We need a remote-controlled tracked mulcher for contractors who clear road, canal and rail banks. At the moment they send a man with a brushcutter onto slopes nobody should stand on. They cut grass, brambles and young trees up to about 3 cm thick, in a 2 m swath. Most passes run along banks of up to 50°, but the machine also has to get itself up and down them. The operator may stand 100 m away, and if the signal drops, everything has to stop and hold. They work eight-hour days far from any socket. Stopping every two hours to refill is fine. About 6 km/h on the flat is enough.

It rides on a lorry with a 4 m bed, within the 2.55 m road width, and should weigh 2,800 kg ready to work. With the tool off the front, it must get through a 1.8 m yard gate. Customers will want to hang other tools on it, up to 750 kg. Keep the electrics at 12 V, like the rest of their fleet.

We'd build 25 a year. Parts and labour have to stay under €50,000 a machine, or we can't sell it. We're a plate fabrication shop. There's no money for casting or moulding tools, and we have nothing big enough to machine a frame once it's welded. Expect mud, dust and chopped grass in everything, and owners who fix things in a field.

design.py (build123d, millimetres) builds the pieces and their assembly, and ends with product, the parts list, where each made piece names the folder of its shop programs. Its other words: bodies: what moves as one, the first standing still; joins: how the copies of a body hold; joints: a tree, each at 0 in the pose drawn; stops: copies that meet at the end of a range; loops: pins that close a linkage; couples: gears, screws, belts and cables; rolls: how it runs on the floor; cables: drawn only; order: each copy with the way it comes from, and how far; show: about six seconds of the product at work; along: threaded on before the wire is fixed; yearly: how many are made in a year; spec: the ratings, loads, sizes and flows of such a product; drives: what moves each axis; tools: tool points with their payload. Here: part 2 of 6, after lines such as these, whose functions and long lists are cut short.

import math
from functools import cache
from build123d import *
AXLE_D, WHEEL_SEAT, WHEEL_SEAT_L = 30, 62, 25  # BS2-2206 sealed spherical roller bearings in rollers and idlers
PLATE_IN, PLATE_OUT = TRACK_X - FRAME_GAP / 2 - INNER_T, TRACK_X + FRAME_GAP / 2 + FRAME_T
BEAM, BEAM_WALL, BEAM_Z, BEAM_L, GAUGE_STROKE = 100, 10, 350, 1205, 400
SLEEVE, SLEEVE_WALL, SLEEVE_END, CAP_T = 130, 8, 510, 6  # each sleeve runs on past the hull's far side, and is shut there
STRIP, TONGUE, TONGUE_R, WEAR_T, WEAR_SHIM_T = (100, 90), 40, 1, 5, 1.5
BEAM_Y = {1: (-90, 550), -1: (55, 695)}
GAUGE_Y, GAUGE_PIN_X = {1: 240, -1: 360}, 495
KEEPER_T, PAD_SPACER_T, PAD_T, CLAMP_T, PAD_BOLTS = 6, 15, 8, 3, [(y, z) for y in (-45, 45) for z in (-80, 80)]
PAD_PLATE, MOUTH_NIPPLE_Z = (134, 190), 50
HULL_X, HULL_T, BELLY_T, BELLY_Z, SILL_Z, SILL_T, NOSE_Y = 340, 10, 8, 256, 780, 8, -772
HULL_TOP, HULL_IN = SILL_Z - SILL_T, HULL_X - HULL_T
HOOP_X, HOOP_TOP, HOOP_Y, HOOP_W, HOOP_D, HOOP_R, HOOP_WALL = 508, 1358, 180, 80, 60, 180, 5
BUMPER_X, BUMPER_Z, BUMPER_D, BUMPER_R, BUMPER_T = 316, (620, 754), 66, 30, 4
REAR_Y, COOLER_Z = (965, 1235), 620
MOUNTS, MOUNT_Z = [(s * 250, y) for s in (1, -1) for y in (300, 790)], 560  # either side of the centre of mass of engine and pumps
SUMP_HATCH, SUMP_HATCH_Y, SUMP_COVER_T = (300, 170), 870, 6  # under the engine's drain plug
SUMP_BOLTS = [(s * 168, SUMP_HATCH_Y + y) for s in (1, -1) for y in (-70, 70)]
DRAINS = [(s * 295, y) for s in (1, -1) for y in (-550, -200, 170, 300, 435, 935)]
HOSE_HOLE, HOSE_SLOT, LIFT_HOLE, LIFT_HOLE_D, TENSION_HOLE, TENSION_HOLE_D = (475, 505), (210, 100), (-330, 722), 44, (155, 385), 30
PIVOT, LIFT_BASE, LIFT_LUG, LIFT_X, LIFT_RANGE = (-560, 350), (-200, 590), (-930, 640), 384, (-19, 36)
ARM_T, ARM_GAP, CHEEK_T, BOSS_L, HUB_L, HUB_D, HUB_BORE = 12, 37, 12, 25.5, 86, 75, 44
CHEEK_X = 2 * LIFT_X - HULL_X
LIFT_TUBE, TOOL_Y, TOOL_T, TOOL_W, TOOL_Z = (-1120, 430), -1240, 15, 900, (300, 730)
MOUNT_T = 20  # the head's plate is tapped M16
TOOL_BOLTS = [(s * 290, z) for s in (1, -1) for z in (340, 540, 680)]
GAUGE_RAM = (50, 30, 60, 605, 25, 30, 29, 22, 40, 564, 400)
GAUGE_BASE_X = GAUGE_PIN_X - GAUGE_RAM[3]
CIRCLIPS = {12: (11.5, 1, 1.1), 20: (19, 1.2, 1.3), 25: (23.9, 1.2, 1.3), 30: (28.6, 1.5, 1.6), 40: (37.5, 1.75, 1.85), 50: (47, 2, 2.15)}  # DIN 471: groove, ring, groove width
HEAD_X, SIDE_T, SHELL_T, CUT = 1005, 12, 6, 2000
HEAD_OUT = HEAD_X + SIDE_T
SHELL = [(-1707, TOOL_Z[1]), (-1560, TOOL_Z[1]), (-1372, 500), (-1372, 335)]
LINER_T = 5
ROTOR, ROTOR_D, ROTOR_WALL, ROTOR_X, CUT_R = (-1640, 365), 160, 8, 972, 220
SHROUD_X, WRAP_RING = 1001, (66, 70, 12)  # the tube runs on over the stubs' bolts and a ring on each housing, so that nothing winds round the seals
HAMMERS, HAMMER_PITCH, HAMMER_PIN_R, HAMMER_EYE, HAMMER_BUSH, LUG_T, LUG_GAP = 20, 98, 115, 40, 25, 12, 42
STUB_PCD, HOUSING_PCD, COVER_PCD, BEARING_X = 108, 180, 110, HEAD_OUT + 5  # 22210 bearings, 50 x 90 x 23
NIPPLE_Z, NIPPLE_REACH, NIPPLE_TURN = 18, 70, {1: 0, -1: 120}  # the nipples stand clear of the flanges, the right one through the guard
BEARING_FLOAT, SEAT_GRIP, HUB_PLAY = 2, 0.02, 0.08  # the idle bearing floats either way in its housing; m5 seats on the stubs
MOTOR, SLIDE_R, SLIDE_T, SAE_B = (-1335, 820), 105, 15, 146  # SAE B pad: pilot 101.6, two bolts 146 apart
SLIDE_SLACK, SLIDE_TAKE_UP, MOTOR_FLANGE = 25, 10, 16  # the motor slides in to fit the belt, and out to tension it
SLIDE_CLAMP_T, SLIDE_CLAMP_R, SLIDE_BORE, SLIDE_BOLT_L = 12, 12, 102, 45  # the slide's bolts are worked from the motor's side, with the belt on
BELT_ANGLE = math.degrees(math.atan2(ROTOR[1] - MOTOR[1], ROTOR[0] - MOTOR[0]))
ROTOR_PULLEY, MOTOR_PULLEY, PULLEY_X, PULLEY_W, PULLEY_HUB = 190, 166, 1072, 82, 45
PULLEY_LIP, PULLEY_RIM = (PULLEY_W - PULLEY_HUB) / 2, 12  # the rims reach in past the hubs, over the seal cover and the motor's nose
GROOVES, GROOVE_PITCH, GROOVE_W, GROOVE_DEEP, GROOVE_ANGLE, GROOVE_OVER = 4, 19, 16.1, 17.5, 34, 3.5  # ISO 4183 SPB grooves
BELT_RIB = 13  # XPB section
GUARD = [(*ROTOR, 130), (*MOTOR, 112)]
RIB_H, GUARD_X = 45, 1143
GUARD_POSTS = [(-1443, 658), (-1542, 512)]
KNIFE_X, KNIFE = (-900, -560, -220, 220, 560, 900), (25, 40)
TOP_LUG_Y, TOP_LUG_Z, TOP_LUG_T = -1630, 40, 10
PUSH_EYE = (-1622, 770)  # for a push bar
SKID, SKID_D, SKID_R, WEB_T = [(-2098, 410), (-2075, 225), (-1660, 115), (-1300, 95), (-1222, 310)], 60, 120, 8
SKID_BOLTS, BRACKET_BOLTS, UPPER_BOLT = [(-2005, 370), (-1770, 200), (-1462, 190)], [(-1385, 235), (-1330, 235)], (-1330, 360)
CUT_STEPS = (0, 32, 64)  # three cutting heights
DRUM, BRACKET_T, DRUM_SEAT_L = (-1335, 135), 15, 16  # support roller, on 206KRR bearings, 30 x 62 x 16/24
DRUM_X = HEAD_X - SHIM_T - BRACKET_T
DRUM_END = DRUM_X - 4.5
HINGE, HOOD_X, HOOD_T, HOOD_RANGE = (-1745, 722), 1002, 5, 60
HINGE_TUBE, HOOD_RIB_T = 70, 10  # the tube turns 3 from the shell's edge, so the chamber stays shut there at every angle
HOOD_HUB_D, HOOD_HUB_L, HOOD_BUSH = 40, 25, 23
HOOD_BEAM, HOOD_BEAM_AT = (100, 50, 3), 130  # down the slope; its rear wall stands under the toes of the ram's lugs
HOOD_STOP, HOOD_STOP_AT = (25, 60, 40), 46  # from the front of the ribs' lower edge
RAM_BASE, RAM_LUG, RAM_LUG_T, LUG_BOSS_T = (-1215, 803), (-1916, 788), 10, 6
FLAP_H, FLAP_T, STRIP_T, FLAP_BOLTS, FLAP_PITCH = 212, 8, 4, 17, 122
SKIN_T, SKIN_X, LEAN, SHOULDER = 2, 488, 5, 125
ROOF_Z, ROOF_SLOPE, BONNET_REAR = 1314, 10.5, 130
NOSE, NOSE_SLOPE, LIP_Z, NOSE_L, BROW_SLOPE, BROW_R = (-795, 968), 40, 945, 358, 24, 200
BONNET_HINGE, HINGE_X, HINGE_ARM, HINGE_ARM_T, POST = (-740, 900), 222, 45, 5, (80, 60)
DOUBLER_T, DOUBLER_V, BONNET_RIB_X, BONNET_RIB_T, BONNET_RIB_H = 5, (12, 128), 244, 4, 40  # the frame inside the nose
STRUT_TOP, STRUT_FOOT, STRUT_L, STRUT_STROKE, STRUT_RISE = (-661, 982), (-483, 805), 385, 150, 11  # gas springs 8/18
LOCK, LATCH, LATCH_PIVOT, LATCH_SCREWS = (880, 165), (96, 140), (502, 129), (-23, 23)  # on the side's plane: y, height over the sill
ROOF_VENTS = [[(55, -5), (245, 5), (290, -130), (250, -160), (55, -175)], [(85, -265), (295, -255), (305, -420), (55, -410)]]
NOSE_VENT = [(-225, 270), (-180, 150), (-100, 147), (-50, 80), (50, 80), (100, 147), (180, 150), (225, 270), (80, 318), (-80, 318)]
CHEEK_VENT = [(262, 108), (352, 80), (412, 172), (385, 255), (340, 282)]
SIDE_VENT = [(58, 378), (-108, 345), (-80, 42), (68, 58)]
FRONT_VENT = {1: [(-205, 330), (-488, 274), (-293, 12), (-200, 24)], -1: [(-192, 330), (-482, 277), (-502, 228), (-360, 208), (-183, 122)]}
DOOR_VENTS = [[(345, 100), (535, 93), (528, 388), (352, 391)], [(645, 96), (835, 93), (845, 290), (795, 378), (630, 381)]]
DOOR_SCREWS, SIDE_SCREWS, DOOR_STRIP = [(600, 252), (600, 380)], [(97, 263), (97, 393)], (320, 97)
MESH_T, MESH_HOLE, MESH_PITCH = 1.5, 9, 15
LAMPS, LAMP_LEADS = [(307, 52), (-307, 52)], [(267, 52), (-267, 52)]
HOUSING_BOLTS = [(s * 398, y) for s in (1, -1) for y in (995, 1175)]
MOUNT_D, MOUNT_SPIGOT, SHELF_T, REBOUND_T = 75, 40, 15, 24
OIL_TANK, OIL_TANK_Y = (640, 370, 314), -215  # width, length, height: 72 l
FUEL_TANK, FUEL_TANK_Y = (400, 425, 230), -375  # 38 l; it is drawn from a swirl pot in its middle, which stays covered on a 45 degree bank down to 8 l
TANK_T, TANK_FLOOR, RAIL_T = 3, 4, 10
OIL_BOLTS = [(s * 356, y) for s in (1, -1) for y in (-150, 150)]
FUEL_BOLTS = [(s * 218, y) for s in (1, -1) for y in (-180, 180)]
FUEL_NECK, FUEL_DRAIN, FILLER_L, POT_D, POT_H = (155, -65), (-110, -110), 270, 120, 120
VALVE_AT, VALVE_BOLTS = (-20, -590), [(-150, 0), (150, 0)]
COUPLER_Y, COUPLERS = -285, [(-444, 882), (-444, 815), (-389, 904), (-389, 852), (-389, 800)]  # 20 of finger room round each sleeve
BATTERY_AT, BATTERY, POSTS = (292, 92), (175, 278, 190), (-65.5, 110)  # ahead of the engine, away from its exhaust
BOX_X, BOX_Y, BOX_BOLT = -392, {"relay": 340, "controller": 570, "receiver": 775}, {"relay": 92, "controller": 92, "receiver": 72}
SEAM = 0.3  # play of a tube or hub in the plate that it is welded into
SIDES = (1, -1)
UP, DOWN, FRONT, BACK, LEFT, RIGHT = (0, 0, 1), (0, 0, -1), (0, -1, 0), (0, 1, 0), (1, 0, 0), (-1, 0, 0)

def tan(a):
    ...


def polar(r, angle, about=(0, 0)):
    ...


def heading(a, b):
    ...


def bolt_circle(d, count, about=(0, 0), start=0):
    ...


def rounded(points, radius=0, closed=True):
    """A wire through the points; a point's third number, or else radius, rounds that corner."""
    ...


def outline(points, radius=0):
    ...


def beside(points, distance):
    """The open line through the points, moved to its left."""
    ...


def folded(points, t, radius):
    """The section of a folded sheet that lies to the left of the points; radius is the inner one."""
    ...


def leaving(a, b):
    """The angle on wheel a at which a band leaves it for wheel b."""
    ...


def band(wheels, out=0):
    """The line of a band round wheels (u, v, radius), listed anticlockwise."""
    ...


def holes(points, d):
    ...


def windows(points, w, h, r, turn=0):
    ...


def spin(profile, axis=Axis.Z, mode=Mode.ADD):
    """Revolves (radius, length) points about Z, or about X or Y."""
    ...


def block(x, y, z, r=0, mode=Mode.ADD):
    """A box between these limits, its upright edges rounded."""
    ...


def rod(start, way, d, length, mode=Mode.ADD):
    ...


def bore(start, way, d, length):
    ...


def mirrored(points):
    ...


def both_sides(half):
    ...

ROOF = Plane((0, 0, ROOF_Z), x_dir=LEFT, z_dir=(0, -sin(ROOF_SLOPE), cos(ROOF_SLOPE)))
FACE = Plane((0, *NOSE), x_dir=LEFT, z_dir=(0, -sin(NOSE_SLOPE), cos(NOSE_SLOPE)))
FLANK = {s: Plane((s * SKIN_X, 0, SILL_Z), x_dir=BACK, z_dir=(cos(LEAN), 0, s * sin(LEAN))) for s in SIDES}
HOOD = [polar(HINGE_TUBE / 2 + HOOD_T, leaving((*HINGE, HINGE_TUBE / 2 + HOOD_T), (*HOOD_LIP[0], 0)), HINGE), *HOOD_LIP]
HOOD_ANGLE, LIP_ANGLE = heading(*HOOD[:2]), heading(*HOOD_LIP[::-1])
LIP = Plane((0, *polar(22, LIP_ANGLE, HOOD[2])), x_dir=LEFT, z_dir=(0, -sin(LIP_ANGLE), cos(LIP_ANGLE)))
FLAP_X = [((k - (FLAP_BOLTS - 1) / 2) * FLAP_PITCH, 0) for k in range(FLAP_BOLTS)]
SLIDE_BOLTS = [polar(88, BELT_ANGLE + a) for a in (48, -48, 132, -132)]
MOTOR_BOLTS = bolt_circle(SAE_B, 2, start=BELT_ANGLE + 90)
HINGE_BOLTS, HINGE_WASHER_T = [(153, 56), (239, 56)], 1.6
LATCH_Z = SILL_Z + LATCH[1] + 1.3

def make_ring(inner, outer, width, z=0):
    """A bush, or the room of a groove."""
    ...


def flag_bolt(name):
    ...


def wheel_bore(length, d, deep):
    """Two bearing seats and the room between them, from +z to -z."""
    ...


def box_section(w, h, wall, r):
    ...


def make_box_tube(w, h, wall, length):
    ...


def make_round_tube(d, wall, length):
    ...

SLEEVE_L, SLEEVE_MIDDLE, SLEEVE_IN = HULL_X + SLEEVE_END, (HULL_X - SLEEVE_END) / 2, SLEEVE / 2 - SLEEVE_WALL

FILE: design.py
def make_mouth_strip(t):
    """The keepers stand in its two notches; x = 0 is the sleeve's mouth."""
    (length, width), end = STRIP, KEEPER_T + PAD_SPACER_T
    half = [(-length, width / 2, 6), (-0.3, width / 2), (-0.3, TONGUE / 2, TONGUE_R), (KEEPER_T, TONGUE / 2, TONGUE_R), (KEEPER_T, width / 2),
        (end, width / 2, 2)]
    with BuildPart() as strip:
        with BuildSketch():
            add(outline(half + [(x, -y, *r) for x, y, *r in half[::-1]]))
        extrude(amount=-t)
    return strip.part


def make_wear_strip():
    return make_mouth_strip(WEAR_T)


def make_strip_shim():
    return make_mouth_strip(WEAR_SHIM_T)


def make_pad(t, play, corner=2 * BEAM_WALL):
    with BuildPart() as pad:
        with BuildSketch(Plane.YZ):
            RectangleRounded(*PAD_PLATE, 10)
            windows([(0, 0)], BEAM + play, BEAM + play, corner)
            holes(PAD_BOLTS, 9)
        extrude(amount=t / 2, both=True)
    return pad.part


def make_strip_keeper():
    """One from above and one from below; with them off, strips and shims draw out along the beam."""
    (w, h), neck = PAD_PLATE, TONGUE / 2 + TONGUE_R + 0.2  # clear of the round corners in the strips' notches
    with BuildPart() as keeper:
        with BuildSketch(Plane.YZ):
            add(outline(both_sides([(w / 2, neck), (w / 2, h / 2, 10)])))
            windows([(0, 0)], BEAM + 5, BEAM + 5, 2 * BEAM_WALL)
            Rectangle(2 * neck, 2 * SLEEVE_IN + 1, mode=Mode.SUBTRACT)
            holes([p for p in PAD_BOLTS if p[1] > 0], 9)
        extrude(amount=KEEPER_T / 2, both=True)
    return keeper.part


def make_pad_spacer():
    """Houses the strips' heads; its nipple greases the beam just inside the wiper."""
    with BuildPart() as spacer:
        add(make_pad(PAD_SPACER_T, 2 * SLEEVE_IN + 2 - BEAM, 4))
        bore((0, -PAD_PLATE[0] / 2, MOUTH_NIPPLE_Z), BACK, 6, 12)
    return spacer.part


def make_beam_wiper():
    """Keeps dirt out of the sleeve; it bears no load."""
    return make_pad(PAD_T, 0)


def make_pad_clamp():
    return make_pad(CLAMP_T, 10)


def make_gauge_lug(points):
    with BuildPart() as lug:
        with BuildSketch(Plane.XZ):
            add(outline(points))
            holes([(0, 0)], GAUGE_RAM[4] + 0.2)
        extrude(amount=5, both=True)
    return lug.part


def make_rod_lug():
    reach = PLATE_IN - GAUGE_PIN_X
    return make_gauge_lug([(-30, -30, 25), (reach, -45), (reach, 45), (-30, 30, 25)])


def make_base_lug():
    """A rib across the hull, welded to both sides and the belly; water runs through its corners."""
    floor, top, far, near = BELLY_Z - BEAM_Z, -40, -HULL_IN - GAUGE_BASE_X, HULL_IN - GAUGE_BASE_X
    return make_gauge_lug([(27, 30, 20), (-30, 30, 25), (-110, top, 20), (far, top), (far, floor + 20), (far + 20, floor), (near - 20, floor),
        (near, floor + 20), (near, top), (27, top, 10)])


def make_lifting_ring():
    with BuildPart() as ring:
        path = Plane.YZ * rounded([(-36, 0, 14), (-36, -92, 35), (36, -92, 35), (36, 0, 14)])
        sweep(Plane(path @ 0, z_dir=path % 0) * Face(Wire.make_circle(9)), path)
    return ring.part


def make_ring_strap():
    with BuildPart() as strap:
        extrude(Plane.XZ * outline([(-11, -30), (0, -30), (18, -14, 12), (18, 14, 12), (0, 30), (-11, 30)]), 20, both=True)
        bore((0, -20, 0), BACK, 18.6, 40)
    return strap.part


# Hull

def make_hull_side(side):
    with BuildPart() as plate:
        with BuildSketch(Plane.YZ):
            add(outline([(NOSE_Y, HULL_TOP), (NOSE_Y, 600, 30), (-620, 238, 30), (1000, 238, 30), (REAR_Y[1], 480, 30), (REAR_Y[1], COOLER_Z - 8),
                (REAR_Y[0], COOLER_Z - 8, 10), (REAR_Y[0], HULL_TOP)]))
            windows([(y, BEAM_Z) for s in SIDES for y in BEAM_Y[s]], SLEEVE + SEAM, SLEEVE + SEAM, 2 * SLEEVE_WALL)
            holes([(y + u, BEAM_Z + v) for y in BEAM_Y[side] for u, v in PAD_BOLTS], 8)
            holes([(GAUGE_Y[side], BEAM_Z + 6)], 90)
            windows([HOSE_HOLE], *HOSE_SLOT, HOSE_SLOT[1] / 2)
            holes([PIVOT], 40)
            holes([LIFT_BASE], 30)
            holes([LIFT_HOLE], LIFT_HOLE_D)
        extrude(amount=HULL_T / 2, both=True)
    return plate.part


def make_belly():
    low = BELLY_Z - BELLY_T
    with BuildPart() as belly:
        with BuildSketch(Plane.YZ):
            add(folded([(NOSE_Y + 8, HULL_TOP - SILL_T), (NOSE_Y + 8, 602), (-614, low), (996, low), (REAR_Y[1] - 8, 484), (REAR_Y[1] - 8, COOLER_Z - 8)],
                BELLY_T, 20))
        extrude(amount=HULL_IN, both=True)
        with BuildSketch(Plane.XY.offset(low)):
            with Locations((0, SUMP_HATCH_Y)):
                RectangleRounded(*SUMP_HATCH, 40)
            for points, d in ((SUMP_BOLTS, 8), (DRAINS, 26), ([(FUEL_DRAIN[0], FUEL_TANK_Y + FUEL_DRAIN[1])], 44)):
                with Locations(*points):
                    Circle(d / 2)
        extrude(amount=BELLY_T, mode=Mode.SUBTRACT)
    return belly.part


def make_belly_cover():
    with BuildPart() as cover:
        with BuildSketch():
            with Locations((0, SUMP_HATCH_Y)):
                RectangleRounded(SUMP_HATCH[0] + 70, SUMP_HATCH[1] + 30, 20)
            holes(SUMP_BOLTS, 9)
        extrude(amount=-SUMP_COVER_T)
    return cover.part


def make_tank_rail():
    with BuildPart() as rail:
        with BuildSketch():
            Rectangle(40, FUEL_TANK[1] - 25)
            holes([(0, y) for _, y in FUEL_BOLTS[:2]], 8)
        extrude(amount=RAIL_T)
    return rail.part


def bumper_section(inset=0):
    (low, top), back = BUMPER_Z, NOSE_Y + BELLY_T
    return [(back, top - inset), (back - BUMPER_D + inset, top - inset), (back - BUMPER_D + inset, low + inset), (back, low + inset)]


def make_bumper():
    with BuildPart() as bumper:
        with BuildSketch(Plane.YZ):
            add(folded(bumper_section(), BUMPER_T, BUMPER_R))
        extrude(amount=BUMPER_X, both=True)
    return bumper.part


def make_bumper_end():
    top, *corners, low = bumper_section(1)
    with BuildPart() as end:
        with BuildSketch(Plane.YZ):
            add(outline([top, *((*p, BUMPER_R + BUMPER_T - 1) for p in corners), low]))
            holes([(low[0] - 15, low[1] + 10)], 5)  # a vent
        extrude(amount=BUMPER_T / 2, both=True)
    return end.part


def make_nose_deck():
    with BuildPart() as deck:
        with BuildSketch():
            add(outline([(-HULL_IN, NOSE_Y), (HULL_IN, NOSE_Y), (HULL_IN, -490), (-HULL_IN, -490)]))
            holes([(VALVE_AT[0] + x, VALVE_AT[1] + y) for x, y in VALVE_BOLTS], 8)
        extrude(amount=-SILL_T)
    return deck.part


def make_sill(side):
    hoop, rear = HOOP_X + HOOP_D / 2 + 8, HOOP_Y + HOOP_W / 2 + 10
    edge = [(HULL_IN, -420), (376, -420, 10), (376, -310, 10), (SKIN_X - 8, -310, 20), (SKIN_X - 8, BONNET_REAR + 2), (hoop, BONNET_REAR + 2, 6),
        (hoop, rear, 6), (SKIN_X + 8, rear + 50), (SKIN_X + 8, REAR_Y[0] - 10, 8), (HULL_IN, REAR_Y[0] - 10)]
    near, far, reach = BATTERY_AT[1] - 90, BATTERY_AT[1] + 90, BATTERY_BOLTS[1][0] - 15
    tray = [(HULL_IN, far, 10), (reach, far, 15), (reach, near, 15), (HULL_IN, near, 10)]  # for the battery
    with BuildPart() as sill:
        with BuildSketch():
            add(outline(edge + tray if side > 0 else mirrored(edge)))
            holes([(x, OIL_TANK_Y + y) for x, y in OIL_BOLTS if x * side > 0], 8)
            holes(BATTERY_BOLTS if side > 0 else BOX_BOLTS, 8 if side > 0 else 6)
        extrude(amount=-SILL_T)
    return sill.part


BATTERY_BOLTS = [(BATTERY_AT[0] + s * (BATTERY[1] / 2 + 26), BATTERY_AT[1]) for s in SIDES]
BOX_BOLTS = [(BOX_X, BOX_Y[box] + s * BOX_BOLT[box]) for box in BOX_Y for s in SIDES]


def make_hoop_gusset():
    with BuildPart() as gusset:
        with BuildSketch(Plane.XZ):
            add(outline([(0, 0), (195, 0), (195, -15), (15, -100), (0, -100)]))
        extrude(amount=5, both=True)
    return gusset.part


HOOP_PATH = both_sides([(HOOP_X, SILL_Z), (HOOP_X, HOOP_TOP)])


def make_hoop():
    with BuildPart() as hoop:
        with BuildSketch(Plane((HOOP_X, 0, SILL_Z))):
            box_section(HOOP_D, HOOP_W, HOOP_WALL, 2 * HOOP_WALL)
        sweep(path=Plane.XZ * rounded(HOOP_PATH, HOOP_R, closed=False))
        for s in SIDES:
            for z in LATCH_SCREWS:
                bore((s * LATCH_PIVOT[0], -HOOP_W / 2, LATCH_Z + z), BACK, 4, HOOP_WALL)
    return hoop.part


def make_engine_shelf():
    with BuildPart() as shelf:
        with BuildSketch():
            reach = HULL_IN - MOUNTS[0][0]
            add(outline([(-45, -45, 30), (reach, -75), (reach, 75), (-45, 45, 30)]))
            holes([(0, 0)], MOUNT_SPIGOT + 0.5)
        extrude(amount=-SHELF_T)
    return shelf.part


def make_cooler_deck():
    with BuildPart() as deck:
        with BuildSketch():
            add(outline([(x, y, 10) for x, y in both_sides([(418, REAR_Y[0] + 12), (418, REAR_Y[1])])]))
            holes(HOUSING_BOLTS, 8)
        extrude(amount=-8)
    return deck.part


def make_coupler_plate():
    with BuildPart() as plate:
        with BuildSketch(Plane.XZ):
            add(outline([(-470, SILL_Z), (-372, SILL_Z), (-372, 924, 10), (-470, 924, 25)]))
            holes(COUPLERS[:2], 27.5)
            holes(COUPLERS[2:], 18.5)
        extrude(amount=-8)
    return plate.part


def make_coupler(d, length, thread):
    """A mated flat-face coupler with a bulkhead thread."""
    with BuildPart() as coupler:
        spin([(0, -30), (thread / 2, -30), (thread / 2, 0), (0.42 * d, 0), (0.42 * d, 0.2 * length), (d / 2, 0.22 * length), (d / 2, 0.5 * length),
            (0.4 * d, 0.52 * length), (0.4 * d, 0.75 * length), (0.45 * d, 0.76 * length), (0.45 * d, length), (0, length)])
    return coupler.part


# Lift

def make_cheek():
    with BuildPart() as cheek:
        with BuildSketch(Plane.YZ):
            add(Face(band([(*PIVOT, 58), (-330, 370, 45), (LIFT_BASE[0] + 30, LIFT_BASE[1] - 20, 75)])))
            holes([PIVOT], 40)
            holes([LIFT_BASE], 30)
            holes([flag_bolt("Pivot pin"), flag_bolt("Lift base pin")], 8)
        extrude(amount=CHEEK_T / 2, both=True)
    return cheek.part


CHEEK_WEBS = [(-390, 385, 8), (-235, 482, 42)]  # y, z and slope of each web


def make_cheek_web():
    with BuildPart() as web:
        Box(CHEEK_X - HULL_X, 150, 12)
    return web.part


def sleeve_profile(inner, outer, length, lead=0.5):
    a, b, end = inner / 2, outer / 2, length / 2
    return [(a + lead, -end), (b - 1, -end), (b, 1 - end), (b, end - 1), (b - 1, end), (a + lead, end), (a, end - lead), (a, lead - end)]


def make_pin_boss(stock=0):
    with BuildPart() as boss:
        spin(sleeve_profile(30 - 2 * stock, 58, BOSS_L, 0.5 + stock))
    return boss.part


def make_lift_hub(stock=0):
    """Its two bushes are set in retaining compound, on one mandrel through both hubs; its nipple feeds the room between them."""
    with BuildPart() as hub:
        spin(sleeve_profile(HUB_BORE - 2 * stock, HUB_D, HUB_L, 0.5 + stock))
        bore((0, 0, 0), RIGHT, 6, HUB_D)
    return hub.part


def make_lift_arm():
    back = TOOL_Y + TOOL_T
    with BuildPart() as arm:
        with BuildSketch(Plane.YZ):
            add(outline([(back, 315), (PIVOT[0], PIVOT[1] - 58), (PIVOT[0] + 15, PIVOT[1] + 56), (-840, 500, 60), (LIFT_LUG[0] + 38, LIFT_LUG[1] + 18),
                (LIFT_LUG[0] - 18, LIFT_LUG[1] + 38), (-1100, 575, 100), (back, 560)]))
            for at, r in ((PIVOT, 58.1), (LIFT_LUG, 42.1)):
                with Locations(at):
                    Circle(r)
            holes([PIVOT], HUB_D + SEAM)
            holes([LIFT_LUG], 30)
            holes([flag_bolt("Lift rod pin")], 8)
            holes([LIFT_TUBE], LIFT_TUBE_D + SEAM)
        extrude(amount=ARM_T / 2, both=True)
    return arm.part


LIFT_TUBE_D, LIFT_TUBE_X = 100, LIFT_X + ARM_GAP / 2 + ARM_T + 10


def make_lift_tube():
    return make_round_tube(LIFT_TUBE_D, 8, 2 * LIFT_TUBE_X)


def make_cap(tube):
    with BuildPart() as cap:
        with BuildSketch():
            Circle(tube / 2 - 2)
            holes([(0, 0)], 4)  # a vent
        extrude(amount=4)
    return cap.part


def make_tube_cap():
    return make_cap(LIFT_TUBE_D)


def make_face_plate(hole, t):
    with BuildPart() as plate:
        with BuildSketch(Plane.XZ):
            with Locations((0, sum(TOOL_Z) / 2)):
                RectangleRounded(TOOL_W, TOOL_Z[1] - TOOL_Z[0], 20)
            windows([(0, sum(TOOL_Z) / 2)], 190, 240, 40)
            holes(TOOL_BOLTS, hole)
        extrude(amount=-t)
    return plate.part


def make_tool_plate():
    return make_face_plate(17.5, TOOL_T)


# Flail head: housing

def make_mount_plate():
    return make_face_plate(16, MOUNT_T)


def make_head_side(side):
    with BuildPart() as plate:
        with BuildSketch(Plane.YZ):
            add(outline([(-1776, 758, 20), (-1510, 740, 30), (-1305, 470, 30), (-1305, 212, 15), (-1440, 165, 30), (-1660, 135, 60), (-2020, 245, 60),
                (-2066, 400, 30), (-2056, 538, 20)]))
            add(outline([(-1700, 735), (PUSH_EYE[0], 812, 30), (-1555, 730)]))
            add(outline([(-1815, 715), (-1778, 788, 18), (-1735, 740)]))  # an ear over the hood's hinge
            holes([PUSH_EYE], 22)
            if side < 0:
                add(Face(band([(*ROTOR, 140), (*MOTOR, 134)])))
                add(outline([(-1335, 945), (-1294, 970, 10), (-1272, 926)]))  # the tower's tip
                travel, (y, z) = SLIDE_SLACK + SLIDE_TAKE_UP, polar((SLIDE_SLACK - SLIDE_TAKE_UP) / 2, BELT_ANGLE, MOTOR)
                windows([(y, z)], 104 + travel, 104, 52, BELT_ANGLE)
                windows([(y + u, z + v) for u, v in SLIDE_BOLTS], 13.5 + travel, 13.5, 6.75, BELT_ANGLE)
            holes([ROTOR], 150.2)
            holes(bolt_circle(HOUSING_PCD, 6, ROTOR) + SKID_BOLTS, 12)
            holes(BRACKET_BOLTS + [UPPER_BOLT], 17)
            holes([HINGE], 20)
            holes([flag_bolt("Hood pin")], 8)
        extrude(amount=SIDE_T / 2, both=True)
    return plate.part


def make_shell():
    with BuildPart() as shell:
        with BuildSketch(Plane.YZ):
            add(folded(SHELL[::-1], SHELL_T, 14))
        extrude(amount=HEAD_X, both=True)
        for x in KNIFE_X:
            bore((x, SHELL[3][0], ROTOR[1]), FRONT, 13.5, SHELL_T)
    return shell.part


def make_shell_liner():
    """Closes the shell's upper corner into a box, which carries the side plates' torque to the mount."""
    knee = beside(SHELL[::-1], SHELL_T)[0][1]
    ends = [polar(20, heading(SHELL[2], SHELL[1]), knee), (SHELL[0][0] + 17, TOOL_Z[1] - SHELL_T)]
    with BuildPart() as liner:
        with BuildSketch(Plane.YZ):
            add(folded(ends, LINER_T, 0))
        extrude(amount=HEAD_X, both=True)
        bore((0, *polar(20, heading(*ends), ends[0])), (0, *polar(1, heading(*ends) + 90)), 5, LINER_T)  # a vent
    return liner.part


def make_counter_knife():
    with BuildPart() as knife:
        Box(CUT, *KNIFE)
        for x in KNIFE_X:
            bore((x, KNIFE[0] / 2, 0), FRONT, 12, KNIFE[0])
    return knife.part


DECK_FRONT = SHELL[1][0] + SHELL_T / tan(-heading(SHELL[1], SHELL[2]))


def make_mount_gusset():
    back, top = TOOL_Y - MOUNT_T, TOOL_Z[1] - SHELL_T
    with BuildPart() as gusset:
        with BuildSketch(Plane.YZ):
            add(outline([(back, SHELL[3][1]), (back, top), (DECK_FRONT + 30, top), polar(30, heading(SHELL[1], SHELL[2]), (DECK_FRONT, top)), SHELL[2],
                SHELL[3]]))
        extrude(amount=5, both=True)
    return gusset.part


def make_mount_deck():
    with BuildPart() as deck:
        block((-TOOL_W / 2 + 20, TOOL_W / 2 - 20), (DECK_FRONT, TOOL_Y - MOUNT_T), (-SHELL_T, 0))
    return deck.part


def make_mount_hook():
    """Hangs the head on the tool plate's top edge until its bolts are in."""
    with BuildPart() as hook:
        with BuildSketch(Plane.YZ):
            add(outline([(-110, 0), (TOOL_T + 1, 0), (TOOL_T + 1, -20), (TOOL_T + 8, -35, 3), (TOOL_T + 26, -35, 5), (TOOL_T + 26, 28, 18), (-60, 28, 20),
                (-110, 8)]))
        extrude(amount=7.5, both=True)
    return hook.part


def make_top_lug():
    with BuildPart() as lug:
        with BuildSketch(Plane.YZ):
            add(outline([(-62, 0), (48, 0), (48, 10), (26, 68, 24), (-24, 68, 24), (-62, 10)]))
            holes([(0, TOP_LUG_Z)], 20.2)
        extrude(amount=TOP_LUG_T / 2, both=True)
    return lug.part


def make_lug_boss():
    with BuildPart() as boss:
        with BuildSketch():
            Circle(19)
            holes([(0, 0)], 20.2)
        extrude(amount=LUG_BOSS_T)
    return boss.part


def make_ram_base_lug():
    y, z = RAM_BASE
    with BuildPart() as lug:
        with BuildSketch(Plane.YZ):
            add(outline([(y + 22, z + 22, 21), (y - 22, z + 22, 21), (y - 22, z - 27, 8), (-1400, TOOL_Z[1] + 10), (-1400, TOOL_Z[1]),
                (TOOL_Y - 1, TOOL_Z[1]), (y + 22, TOOL_Z[1] + 14, 20)]))
            holes([RAM_BASE], 20.2)
        extrude(amount=RAM_LUG_T / 2, both=True)
    return lug.part


def make_rib(points):
    with BuildPart() as rib:
        with BuildSketch(Plane.YZ):
            add(folded(points, 6, 14))
        extrude(amount=RIB_H / 2, both=True)
    return rib.part


def make_front_rib():
    return make_rib([(-1580, 704), (-1690, 704), (-1838, 645), (-1968, 545), (-1840, 290), (-1592, 174)])


def make_rear_rib():
    return make_rib([(-1326, 456), (-1512, 704), (-1574, 704)])


NOSE_RIB = (-2012, 528, 14)  # y, z and slope


def make_nose_rib():
    with BuildPart() as rib:
        with BuildSketch():
            add(outline([(0, -38), (8, -38), (RIB_H, 38), (0, 38)]))
        extrude(amount=3, both=True)
    return rib.part


def make_guard_band(t, width):
    """A rolled band round both pulleys, welded at its seam."""
    with BuildPart() as ring:
        with BuildSketch(Plane.YZ):
            add(Face(band(GUARD)))
            add(Face(band(GUARD, -t)), mode=Mode.SUBTRACT)
            way = leaving(*GUARD)
            with Locations((Vector(polar(GUARD[0][2], way, ROTOR)) + Vector(polar(GUARD[1][2], way, MOTOR))) / 2):
                Rectangle(4 * t, 0.6, rotation=way, mode=Mode.SUBTRACT)
        extrude(amount=width / 2, both=True)
    return ring.part


def make_guard_collar():
    with BuildPart() as collar:
        add(make_guard_band(4, RIB_H))
        bore((RIB_H / 2 - NIPPLE_Z, *ROTOR), (0, *polar(1, -90 - NIPPLE_TURN[-1])), 14, GUARD[0][2] + 5)
    return collar.part


def make_guard_rim():
    return make_guard_band(3, GUARD_X - HEAD_OUT - RIB_H)


def make_guard_lid():
    with BuildPart() as lid:
        with BuildSketch(Plane.YZ):
            add(Face(band(GUARD, -1)))
            holes(GUARD_POSTS, 11)
        extrude(amount=1.5, both=True)
    return lid.part


def make_guard_post():
    length = GUARD_X - HEAD_OUT
    with BuildPart() as post:
        spin([(0, 0), (10, 0), (10, length), (0, length)])
        bore((0, 0, length), DOWN, 10, 22)
    return post.part


TOWER_W = 125

def make_tower():
    r, front, rear = 128, BELT_ANGLE - 90, BELT_ANGLE + 90
    a, b = polar(r, front, MOTOR), polar(r, rear, MOTOR)
    with BuildPart() as tower:
        with BuildSketch(Plane.YZ):
            with Locations(MOTOR):
                Circle(r)
                Circle(r - 5, mode=Mode.SUBTRACT)
                Rectangle(2 * r, 2 * r, rotation=BELT_ANGLE, align=(Align.MIN, Align.CENTER), mode=Mode.SUBTRACT)
            add(folded([a, polar(170, BELT_ANGLE, a)], 5, 0))
            add(folded([polar(90, BELT_ANGLE, b), b], 5, 0))
        extrude(amount=TOWER_W / 2, both=True)
    return tower.part


JACK_AT, JACK_H, JACK_T, JACK_SCREW = SLIDE_R + SLIDE_SLACK + 2, 11, 15, 60


def make_jack_block():
    with BuildPart() as lug:
        with BuildSketch():
            add(outline([(-JACK_H, -20), (16, -20, 5), (16, 20, 5), (-JACK_H, 20)]))
            holes([(0, 0)], 12)
        extrude(amount=JACK_T)
    return lug.part


def make_skid_tube():
    with BuildPart() as tube:
        path = Plane.YZ * rounded(SKID, SKID_R, closed=False)
        with BuildSketch(Plane(path @ 0, z_dir=path % 0)):
            Circle(SKID_D / 2)
            Circle(SKID_D / 2 - 5, mode=Mode.SUBTRACT)
        sweep(path=path)
    return tube.part


def make_skid_cap():
    return make_cap(SKID_D)


def make_skid_web():
    low, _ = beside(SKID, -8)
    with BuildPart() as web:
        with BuildSketch(Plane.YZ):
            add(outline([low[0], *((*p, SKID_R) for p in low[1:4]), low[4], (-1245, 335, 15), (-1415, 325, 20), (-1530, 158, 20), (-1610, 155, 30),
                (-1808, 242, 60), (-1915, 326, 60), (-1950, 420, 60), (-2000, 480, 35)]))
            holes(SKID_BOLTS, 13.5)
            holes(BRACKET_BOLTS, 17)
        extrude(amount=WEB_T / 2, both=True)
    return web.part


def make_roller_bracket():
    """Its arm rises behind the shell to a third bolt, 125 above the other two, which takes the moment of a blow on the roller."""
    front, top = SHELL[3][0] + 8, UPPER_BOLT[1] + CUT_STEPS[-1] + 26
    with BuildPart() as bracket:
        with BuildSketch(Plane.YZ):
            add(outline([(DRUM[0] - 40, DRUM[1] - 38, 30), (DRUM[0] + 35, DRUM[1] - 38, 30), (-1290, 325, 100), (-1304, top, 15), (front, top, 15),
                (front, 327, 8), (-1412, 327, 10), (-1415, 220, 30)]))
            holes([(y, z + step) for y, z in BRACKET_BOLTS + [UPPER_BOLT] for step in CUT_STEPS], 16)
            holes([DRUM], 17)
        extrude(amount=BRACKET_T / 2, both=True)
    return bracket.part


def make_scraper():
    with BuildPart() as scraper:
        Box(2 * DRUM_X, 6, 116)
    return scraper.part


def make_roller_tube():
    return make_round_tube(140, 5, 2 * DRUM_END)


def make_roller_end():
    with BuildPart() as end:
        spin([(23, -30), (63.9, -30), (64.9, -29), (64.9, -1), (63.9, 0), *((r, z - 30) for r, z in wheel_bore(60, 46, DRUM_SEAT_L)[:4])])
    return end.part


def make_roller_shaft():
    with BuildPart() as shaft:
        rod((0, 0, -DRUM_X), UP, AXLE_D, 2 * DRUM_X)
        for s in SIDES:
            bore((0, 0, s * DRUM_X), (0, 0, -s), 16, 32)
    return shaft.part


# Flail head: hood

def on_hood(along, over=0):
    """A point of the hood's slope, measured from its top edge and outward from its face."""
    return polar(over, HOOD_ANGLE - 90, polar(along, HOOD_ANGLE, HOOD[0]))


RIB_EDGE = [on_hood(335, -25), on_hood(200, -HOOD_T - HINGE_TUBE)]


def make_hood():
    with BuildPart() as hood:
        with BuildSketch(Plane.YZ):
            add(folded(HOOD, HOOD_T, 10))
        extrude(amount=HOOD_X, both=True)
        with BuildSketch(LIP):
            with Locations(*FLAP_X):
                Circle(4.5)
        extrude(amount=-HOOD_T, mode=Mode.SUBTRACT)
    return hood.part


def make_hinge_tube():
    return make_round_tube(HINGE_TUBE, 4, 2 * (HOOD_X - HOOD_RIB_T))


def make_hood_rib():
    r = HINGE_TUBE / 2
    with BuildPart() as rib:
        with BuildSketch(Plane.YZ):
            add(outline([on_hood(0, -HOOD_T), on_hood(335, -HOOD_T), (*RIB_EDGE[0], 5), (*RIB_EDGE[1], 20), on_hood(0, -HOOD_T - 2 * r)]))
            with Locations(HINGE):
                Circle(r)
            holes([HINGE], HOOD_HUB_D + SEAM)
        extrude(amount=HOOD_RIB_T / 2, both=True)
    return rib.part


def make_hood_stop():
    """The shut hood's rib lies on it, so that a push on the lip goes into the side plate, and not into the ram; z = 0 is its seat."""
    with BuildPart() as pad:
        Box(*HOOD_STOP, align=(Align.CENTER, Align.CENTER, Align.MAX))
    return pad.part


def make_hood_hub(stock=0):
    with BuildPart() as hub:
        spin(sleeve_profile(HOOD_BUSH - 2 * stock, HOOD_HUB_D, HOOD_HUB_L, 0.5 + stock))
    return hub.part


def make_hood_beam():
    return make_box_tube(*HOOD_BEAM, 2 * (HOOD_X - HOOD_RIB_T))


def make_hood_lug():
    y, z = RAM_LUG
    with BuildPart() as lug:
        with BuildSketch(Plane.YZ):
            add(outline([on_hood(88), (y + 26, z - 35, 30), (y + 26, z + 26, 25), (y - 26, z + 26, 25), on_hood(208)]))
            holes([RAM_LUG], 20.2)
        extrude(amount=RAM_LUG_T / 2, both=True)
    return lug.part


def make_flap_sheet(height, t):
    with BuildPart() as sheet:
        with BuildSketch():
            add(outline(both_sides([(CUT / 2, 15), (CUT / 2, 15 - height)]), 3))
            holes(FLAP_X, 9)
        extrude(amount=t)
    return sheet.part


def make_flap():
    return make_flap_sheet(FLAP_H, FLAP_T)


def make_flap_strip():
    return make_flap_sheet(30, STRIP_T)


# Flail head: rotor and its drive

def make_rotor_tube():
    return make_round_tube(ROTOR_D, ROTOR_WALL, 2 * SHROUD_X)


ROTOR_END_T, STUB_PILOT = 25, 60


def make_rotor_end():
    """Both are welded in last, after the lugs and the straightening, clamped by their faces on one mandrel through both pilots.

    The tube centres them, and their play lets each tilt until it stands square to the mandrel. The threads are cut afterwards; z = 0 is the stub's seat.
    """
    r, pilot = (ROTOR_D - 2 * ROTOR_WALL - SEAM) / 2, STUB_PILOT / 2
    with BuildPart() as end:
        spin([(pilot, 2 - ROTOR_END_T), (pilot + 2, -ROTOR_END_T), (r - 1, -ROTOR_END_T), (r, 1 - ROTOR_END_T), (r, -4), (r - 4, 0), (pilot + 0.5, 0), (pilot, -0.5)])
        for u, v in bolt_circle(STUB_PCD, 6):
            bore((u, v, 0), DOWN, 12, ROTOR_END_T)
    return end.part


def make_balance_weight():
    """One at each end, sized and placed on the balancing machine until the rotor with its stubs meets ISO 21940 G 6.3; a usual size is drawn"""
    with BuildPart() as weight:
        with BuildSketch(Plane.YZ):
            add(outline(both_sides([(25, ROTOR_D / 2 - 10), (25, ROTOR_D / 2 + 10, 4)])))
            holes([(0, 0)], ROTOR_D)
        extrude(amount=LUG_T / 2, both=True)
    return weight.part


def make_hammer_lug():
    foot = polar(ROTOR_D / 2, 62)
    with BuildPart() as lug:
        with BuildSketch(Plane.YZ):
            add(outline(both_sides([(foot[0], foot[1] - 10), (foot[0], foot[1] + 6), (19, HAMMER_PIN_R + 23, 21)])))
            holes([(0, 0)], ROTOR_D)
            holes([(0, HAMMER_PIN_R)], 16.4)
        extrude(amount=LUG_T / 2, both=True)
    return lug.part


def make_hammer():
    """Drawn flung out along z; the bevelled edge leads toward +y."""
    tip = math.sqrt(CUT_R**2 - 38**2) - HAMMER_PIN_R
    blade = CUT / 2 - (HAMMERS - 1) / 2 * HAMMER_PITCH
    with BuildPart() as hammer:
        with BuildSketch(Plane.YZ):
            Circle(HAMMER_BUSH)
            add(outline([(-13, 10), (11, 10), (2, 70, 20), (38, tip - 1), (38, tip), (-16, tip - 5, 14)]))
            holes([(0, 0)], HAMMER_BUSH + 0.5)
        extrude(amount=blade, both=True)
        extrude(Plane.XZ * outline(both_sides([(HAMMER_EYE / 2, -30), (HAMMER_EYE / 2, 32), (blade, 72), (blade, tip + 5)])), 50, both=True,
            mode=Mode.INTERSECT)
    return hammer.part


STUB_SHOULDER, STUB_END = BEARING_X - ROTOR_X, PULLEY_X + PULLEY_HUB - 2 - ROTOR_X
KEY, KEY_DEEP, KEY_AT = (14, 9, 36), 5.5, PULLEY_X + PULLEY_HUB / 2 - 1 - ROTOR_X  # DIN 6885


def make_stub(shoulder, end):
    seat, tail = (50 + SEAT_GRIP) / 2, (50 - HUB_PLAY) / 2
    with BuildPart() as stub:
        spin([(0, -10), (28.98, -10), (29.98, -9), (29.98, 0), (69, 0), (70, 1), (70, 17), (69, 18), (30, 18), (30, shoulder - 3), (29, shoulder),
              (seat, shoulder), (seat, shoulder + 22), (tail, shoulder + 22.5), (tail, end - 1), (24, end), (0, end)])
        for u, v in bolt_circle(STUB_PCD, 6):
            bore((u, v, 0), UP, 13, 18)
    return stub.part


def make_drive_stub():
    with BuildPart() as stub:
        add(make_stub(STUB_SHOULDER, STUB_END))
        bore((0, 0, STUB_END), DOWN, 16, 32)
        with BuildSketch(Plane((25, 0, KEY_AT), x_dir=UP, z_dir=LEFT)):
            SlotOverall(KEY[2], KEY[0])
        extrude(amount=-KEY_DEEP, mode=Mode.SUBTRACT)
    return stub.part


def make_idle_stub():
    (groove, _, slot), shoulder = CIRCLIPS[50], STUB_SHOULDER + BEARING_FLOAT
    with BuildPart() as stub:
        add(make_stub(shoulder, shoulder + 30))
        add(make_ring(groove, 52, slot, shoulder + 23), mode=Mode.SUBTRACT)
    return stub.part


def make_key():
    with BuildPart() as key:
        with BuildSketch(Plane((25 - KEY_DEEP, 0, KEY_AT), x_dir=UP, z_dir=LEFT)):
            SlotOverall(KEY[2], KEY[0])
        extrude(amount=KEY[1])
    return key.part


HOUSING_L, HOUSING_R, HOUSING_FLANGE = 36, 66, 13


def make_bearing_housing():
    """Its seal's lip faces the rotor, so that fresh grease pushes the dirt out."""
    inner, outer, nose = WRAP_RING
    with BuildPart() as housing:
        spin([(40.5, -SIDE_T), (inner, -SIDE_T), (inner, -SIDE_T - nose), (outer - 1, -SIDE_T - nose), (outer, 1 - SIDE_T - nose), (outer, -SIDE_T),
            (74, -SIDE_T), (75, 1 - SIDE_T), (75, 0), (104, 0), (105, 1), (105, HOUSING_FLANGE - 1), (104, HOUSING_FLANGE),
            (HOUSING_R, HOUSING_FLANGE), (HOUSING_R, HOUSING_L - 1), (HOUSING_R - 1, HOUSING_L),
            (45.5, HOUSING_L), (45, HOUSING_L - 0.5), (45, 5), (38, 5), (38, -3), (40, -3), (40, 0.5 - SIDE_T)])
        for u, v in bolt_circle(HOUSING_PCD, 6):
            bore((u, v, 0), UP, 13, HOUSING_FLANGE)
        for u, v in bolt_circle(COVER_PCD, 4, start=45):
            bore((u, v, HOUSING_L), DOWN, 8, 18)
        bore((0, 0, NIPPLE_Z), BACK, 6, HOUSING_R + 1)
    return housing.part


def make_seal_cover():
    """Clamps the driven end's bearing."""
    with BuildPart() as cover:
        spin([(38, -8), (44.45, -8), (44.95, -7.5), (44.95, 0), (65, 0), (66, 1), (66, 9), (65, 10), (40.5, 10), (40, 9.5), (40, 1.5), (38, 1.5)])
        for u, v in bolt_circle(COVER_PCD, 4, start=45):
            bore((u, v, 0), UP, 9, 10)
    return cover.part


def make_blind_cover():
    """Leaves the idle bearing free to float: the welded housing's width strays, and the rotor warms."""
    nose = 2 * BEARING_FLOAT - 8
    with BuildPart() as cover:
        spin([(0, 4), (38, 4), (38, nose), (44.45, nose), (44.95, nose + 0.5), (44.95, 0), (65, 0), (66, 1), (66, 9), (65, 10), (0, 10)])
        for u, v in bolt_circle(COVER_PCD, 4, start=45):
            bore((u, v, 0), UP, 9, 10)
    return cover.part


SPACER_L = PULLEY_X - BEARING_X - 23


def make_seal_sleeve():
    with BuildPart() as sleeve:
        spin(sleeve_profile(50, 60, SPACER_L))
    return sleeve.part


def groove_places():
    return [PULLEY_HUB / 2 + (k - (GROOVES - 1) / 2) * GROOVE_PITCH for k in range(GROOVES)]


def make_pulley(datum, hole, key, key_to):
    """Alike on both faces, so that it lines up either way round; z = 0 is the hub's inner face."""
    r, floor = datum / 2 + GROOVE_OVER, GROOVE_W / 2 - GROOVE_DEEP * tan(GROOVE_ANGLE / 2)
    recess, top = r - GROOVE_DEEP - PULLEY_RIM, PULLEY_HUB + PULLEY_LIP
    rim = [p for z in groove_places() for p in ((r, z - GROOVE_W / 2), (r - GROOVE_DEEP, z - floor), (r - GROOVE_DEEP, z + floor), (r, z + GROOVE_W / 2))]
    with BuildPart() as pulley:
        spin([(hole / 2, 0.5), (hole / 2 + 0.5, 0), (recess, 0), (recess, -PULLEY_LIP), (r, -PULLEY_LIP), *rim, (r, top), (recess, top),
            (recess, PULLEY_HUB), (hole / 2 + 0.5, PULLEY_HUB), (hole / 2, PULLEY_HUB - 0.5)])
        block((0, key_to), (-key / 2, key / 2), (0, PULLEY_HUB), mode=Mode.SUBTRACT)
    return pulley.part


ROTOR_KEYWAY, MOTOR_KEYWAY = (14, 28.8), (10, 20.8)


def make_rotor_pulley():
    return make_pulley(ROTOR_PULLEY, 50, *ROTOR_KEYWAY)


def make_motor_pulley():
    return make_pulley(MOTOR_PULLEY, 35.04, *MOTOR_KEYWAY)  # F7 on the motor's 35 mm shaft


def make_end_washer():
    with BuildPart() as washer:
        with BuildSketch():
            Circle(35)
            holes([(0, 0)], 17)
        extrude(amount=8)
    return washer.part


def make_drive_belt():
    """Banded belt with four XPB ribs, drawn run in and 5 longer than new; x = 0 is the hubs' inner face."""
    wheels = [(*ROTOR, ROTOR_PULLEY / 2 + GROOVE_OVER), (*MOTOR, MOTOR_PULLEY / 2 + GROOVE_OVER)]
    tip = GROOVE_W / 2 - BELT_RIB * tan(GROOVE_ANGLE / 2)
    ribs = [p for z in groove_places() for p in ((-z + GROOVE_W / 2, 0.3), (-z + GROOVE_W / 2, 0), (-z + tip, -BELT_RIB), (-z - tip, -BELT_RIB),
        (-z - GROOVE_W / 2, 0), (-z - GROOVE_W / 2, 0.3))]
    with BuildPart() as belt:
        path = Plane.YZ * band(wheels)
        way = path % 0
        sweep(Plane(path @ 0, x_dir=LEFT, z_dir=way) * outline([(ribs[0][0], 3), *ribs, (ribs[-1][0], 3)]), path)
    return belt.part


def make_motor_slide():
    with BuildPart() as slide:
        with BuildSketch(Plane.YZ):
            Circle(SLIDE_R)
            holes([(0, 0)], SLIDE_BORE)
            holes(SLIDE_BOLTS, 13.5)
            holes(MOTOR_BOLTS, 12)
        extrude(amount=SLIDE_T)
    return slide.part


def make_slide_clamp():
    """The nut of all four slide bolts: it rides on the motor's nose, between the side plate and the pulley"""
    front_left, front_right, rear_left, _ = SLIDE_BOLTS
    with BuildPart() as clamp:
        with BuildSketch(Plane.YZ):
            RectangleRounded(math.dist(front_left, rear_left) + 2 * SLIDE_CLAMP_R, math.dist(front_left, front_right) + 2 * SLIDE_CLAMP_R, SLIDE_CLAMP_R,
                rotation=BELT_ANGLE)
            holes([(0, 0)], SLIDE_BORE)
            holes(SLIDE_BOLTS, 12)
        extrude(amount=SLIDE_CLAMP_T)
    return clamp.part


MOTOR_FACE = HEAD_X - SLIDE_T
MOTOR_PORTS = [(335, -42), (335, 42)]


def make_rotor_motor_case():
    """Axial piston motor on a bearing support; x = 0 is its flange's face."""
    with BuildPart() as case:
        spin([(17.55, -75), (46, -75), (50.8, -70), (50.8, 0), (52, 0), (52, 140), (76, 140), (76, 172), (62, 178), (66, 295), (0, 295), (0, 120),
            (17.55, 120)], Axis.X)
        for at in MOTOR_BOLTS:
            extrude(Plane.YZ * Face(band([(*at, 16), (0, 0, 60)])), MOTOR_FLANGE)
        block((295, 380), (-72, 72), (-62, 85), 14)
        for x, y in MOTOR_PORTS:
            rod((x, y, 85), UP, 38, 40)
        bore((0, 0, 0), LEFT, 35.1, 120)
        for y, z in MOTOR_BOLTS:
            bore((0, y, z), LEFT, 14, MOTOR_FLANGE)
    return case.part


MOTOR_SHAFT = PULLEY_X + PULLEY_HUB - 2 - MOTOR_FACE


def make_rotor_motor_shaft():
    shoulder = MOTOR_FACE - PULLEY_X
    with BuildPart() as shaft:
        spin([(0, -MOTOR_SHAFT), (17.5, -MOTOR_SHAFT), (17.5, shoulder), (24, shoulder), (24, -75.1), (17.5, -75.1), (17.5, 119.9), (0, 119.9)], Axis.X)
        block((3 - MOTOR_SHAFT, shoulder - 3), (12, 20.5), (-5, 5))  # its key
        bore((-MOTOR_SHAFT, 0, 0), LEFT, 16, 32)
    return shaft.part


# Bonnet, doors and cooler housing

def skin_x(z):
    return SKIN_X - (z - SILL_Z) * tan(LEAN)


def roof_z(y):
    return ROOF_Z + y * tan(ROOF_SLOPE)


def shoulders(solid):
    return [e for e in solid.edges() if e.length > 500 and abs((e % 0).Y) > 0.9 and e.center().Z > 1100]


@cache
def bonnet_room():
    """The room under the bonnet; the sheets stand on its faces."""
    brow = polar(NOSE_L, NOSE_SLOPE, NOSE)
    with BuildPart() as room:
        extrude(Plane.YZ * outline([(BONNET_REAR, 700), (BONNET_REAR, roof_z(BONNET_REAR)), (-900, roof_z(-900)), (-900, 700)]), 600, both=True)
        extrude(Plane.XZ * outline(both_sides([(skin_x(690), 690), (skin_x(1400), 1400)])), 1000, both=True, mode=Mode.INTERSECT)
        fillet(shoulders(room), SHOULDER)
        extrude(Plane.YZ * outline([(NOSE[0], 650), (*NOSE, 4), (*brow, BROW_R), polar(500, BROW_SLOPE, brow), (300, 1500), (300, 650)]), 600, both=True,
            mode=Mode.INTERSECT)
        for s in SIDES:  # the front corners fold in
            top, low, corner = (Vector(s * skin_x(1035), -700, 1035), Vector(s * skin_x(758), -380, 758), Vector(s * 392, NOSE[0], 960))
            out = (low - top).cross(corner - top).normalized()
            split(bisect_by=Plane(top, z_dir=out * math.copysign(1, out.X * s)), keep=Keep.BOTTOM)
            fillet([e for e in room.edges() if e.length > 300 and abs((e % 0).dot((low - top).normalized())) > 0.9999], 3)
        extrude(Plane.YZ * outline([(200, 788), (-296, 728, 10), (-735, 888, 20), (-770, LIP_Z), (-900, LIP_Z), (-900, 600), (200, 600)]), 600,
            mode=Mode.SUBTRACT)
        extrude(Plane.YZ * outline([(200, 788), (-300, 728, 8), (-308, 885, 20), (-352, 918, 20), (-640, LIP_Z), (-900, LIP_Z), (-900, 600), (200, 600)]),
            -600, mode=Mode.SUBTRACT)  # room for the couplers
    return room.part


def skin(room, start):
    """A sheet on the room's face nearest to start, and on all that run smoothly into it."""
    found = [room.faces().sort_by_distance(start)[0]]
    for face in found:
        for other in room.faces():
            if not any(other.is_same(f) for f in found):
                joints = [e @ 0.5 for e in face.edges() if any(e.is_same(g) for g in other.edges())]
                if joints and face.normal_at(joints[0]).dot(other.normal_at(joints[0])) > 0.9999:
                    found.append(other)
    return Solid.thicken(Shell(found), SKIN_T)


def vents(plane, outlines):
    for points in outlines:
        extrude(plane * outline(points, 14), 2 * SKIN_T, both=True, mode=Mode.SUBTRACT)


def punch(plane, points, d):
    for u, v in points:
        extrude(plane * Pos(u, v) * Face(Wire.make_circle(d / 2)), 2 * SKIN_T, both=True, mode=Mode.SUBTRACT)


ALL_ROOF_VENTS = ROOF_VENTS + [mirrored(v) for v in ROOF_VENTS]
ALL_NOSE_VENTS = [NOSE_VENT, CHEEK_VENT, mirrored(CHEEK_VENT)]


def make_bonnet():
    with BuildPart() as bonnet:
        add(skin(bonnet_room(), ROOF.origin))
        vents(ROOF, ALL_ROOF_VENTS)
        punch(ROOF, LAMPS, 9)
        punch(ROOF, LAMP_LEADS, 12)
        for s in SIDES:
            vents(FLANK[s], [SIDE_VENT, FRONT_VENT[s]])
            punch(FLANK[s], [LATCH] + SIDE_SCREWS, 6.5)
    return bonnet.part


def make_bonnet_nose():
    with BuildPart() as nose:
        add(skin(bonnet_room(), FACE.from_local_coords((0, 150))))
        vents(FACE, ALL_NOSE_VENTS)
        punch(FACE, both_sides(HINGE_BOLTS), 9)
    return nose.part


def make_bonnet_bow():
    top = roof_z(BONNET_REAR - 12) - 0.3
    with BuildPart() as bow:
        with BuildSketch(Plane.XZ):
            add(outline(both_sides([(SKIN_X - 0.2, SILL_Z), (skin_x(top) - 0.2, top, SHOULDER + 2)])))
            add(outline(both_sides([(SKIN_X - 35, SILL_Z), (skin_x(top) - 32, top - 35, SHOULDER - 30)])), mode=Mode.SUBTRACT)
        extrude(amount=-4)
    return bow.part


def inside(point, corners):
    x, y = point
    return sum((a[1] > y) != (b[1] > y) and x < a[0] + (y - a[1]) * (b[0] - a[0]) / (b[1] - a[1]) for a, b in zip(corners, corners[1:] + corners[:1])) % 2


# Each mesh: its border, and the vents that it backs
MESHES = {
    "Roof mesh": (both_sides([(320, -434), (320, -115), (258, 20)]), ALL_ROOF_VENTS),
    "Nose mesh": (both_sides([(55, 69), (188, 139), (236, 276), (84, 329)]), [NOSE_VENT]),
    "Cheek mesh": ([(251, 102), (357, 68), (426, 168), (394, 266), (335, 296)], [CHEEK_VENT]),
    "Left mesh": ([(-302, -2), (110, 46), (110, 406), (-510, 286)], [SIDE_VENT, FRONT_VENT[1]]),
    "Right mesh": ([(-90, 26), (110, 46), (110, 406), (-492, 290), (-520, 216)], [SIDE_VENT, FRONT_VENT[-1]]),
    "Door mesh": ([(330, 80), (850, 80), (858, 296), (804, 402), (338, 402)], DOOR_VENTS),
}
MESH_SCREWS, MESH_SCREW_HOLE = {"Left mesh": SIDE_SCREWS + [LATCH], "Right mesh": SIDE_SCREWS + [LATCH], "Door mesh": DOOR_SCREWS}, 7


def mesh_holes(name):
    steps = range(-60, 61)
    grid = [(i * MESH_PITCH, j * MESH_PITCH) for j in steps for i in steps]
    reach = [(u * 2, v * 2) for u in SIDES for v in SIDES]
    return [(x, y) for x, y in grid if any(all(inside((x + u, y + v), vent) for u, v in reach) for vent in MESHES[name][1])]


def make_mesh(name):
    half = MESH_HOLE / 2
    squares = [Wire.make_polygon([(x - half, y - half), (x - half, y + half), (x + half, y + half), (x + half, y - half)]) for x, y in mesh_holes(name)]
    rounds = [Pos(*p) * Wire.make_circle(MESH_SCREW_HOLE / 2) for p in MESH_SCREWS.get(name, [])]
    with BuildPart() as mesh:
        add(Solid.extrude(Face(outline(MESHES[name][0]).outer_wire(), squares + rounds), (0, 0, MESH_T)), clean=False)
    return mesh.part


PAD_V, HINGE_PAD_V = HINGE_BOLTS[0][1], (-30, 22)


def make_hinge_doubler():
    """Lies across the nose, under the vents; the hinge pads are bolted against it."""
    (low, top), rib = DOUBLER_V, BONNET_RIB_X + 5
    with BuildPart() as doubler:
        with BuildSketch():
            add(outline(both_sides([(345, low), (345, 64), (290, 82), (rib, 94), (rib, top), (175, top), (58, 66)]), 4))
            holes(both_sides(HINGE_BOLTS), 9)
        extrude(amount=-DOUBLER_T)
    return doubler.part


def make_bonnet_rib():
    """Takes the hinge's moment from the doubler up between the vents, and round the brow."""
    def on_nose(v, under=0):
        return polar(under, NOSE_SLOPE - 90, polar(v, NOSE_SLOPE, NOSE))

    foot, step, brow = PAD_V + HINGE_PAD_V[1] + 6, DOUBLER_V[1] + 1, on_nose(NOSE_L)
    end = polar(70, BROW_SLOPE, brow)
    with BuildPart() as rib:
        with BuildSketch(Plane.YZ):
            add(outline([on_nose(foot, DOUBLER_T), on_nose(step, DOUBLER_T), on_nose(step + DOUBLER_T), (*brow, BROW_R), end, polar(10, BROW_SLOPE - 90, end),
                (*on_nose(NOSE_L - 40, 0.7 * BONNET_RIB_H), 100), (*on_nose(step, BONNET_RIB_H), 30), on_nose(foot, 20)]))
        extrude(amount=BONNET_RIB_T / 2, both=True)
    return rib.part


def make_hinge_pad():
    with BuildPart() as pad:
        with BuildSketch():
            add(outline([(138, HINGE_PAD_V[0]), (285, HINGE_PAD_V[0]), (285, HINGE_PAD_V[1]), (138, HINGE_PAD_V[1])], 4))
            holes([(x, 0) for x, _ in HINGE_BOLTS], 8)
        extrude(amount=4, both=True)
    return pad.part


def make_hinge_arm():
    y, z = BONNET_HINGE
    low, high = (FACE.from_local_coords((0, PAD_V + v, -8 - DOUBLER_T)) for v in (-28, 8))
    with BuildPart() as arm:
        with BuildSketch(Plane.YZ):
            lever = [(STRUT_TOP[0] + 15, STRUT_TOP[1] - 12, 12), (STRUT_TOP[0] + 15, STRUT_TOP[1] + 15, 12)]
            add(outline([(y - 20, z - 20, 16), (y + 18, z - 20, 16), *lever, (high.Y, high.Z), (low.Y, low.Z), (y - 20, z + 60)]))
            holes([BONNET_HINGE], 12.2)
            holes([STRUT_TOP], 6.5)
        extrude(amount=HINGE_ARM_T / 2, both=True)
    return arm.part


def make_strut_lug():
    y, z = STRUT_FOOT
    with BuildPart() as lug:
        with BuildSketch(Plane.YZ):
            add(outline([(y - 60, HULL_TOP), (y - 7, HULL_TOP), (y + 13, z - 10, 10), (y + 13, z + 13, 12), (y - 15, z + 13, 12), (y - 60, HULL_TOP + 10)]))
            holes([STRUT_FOOT], 6.5)
        extrude(amount=HINGE_ARM_T / 2, both=True)
    return lug.part
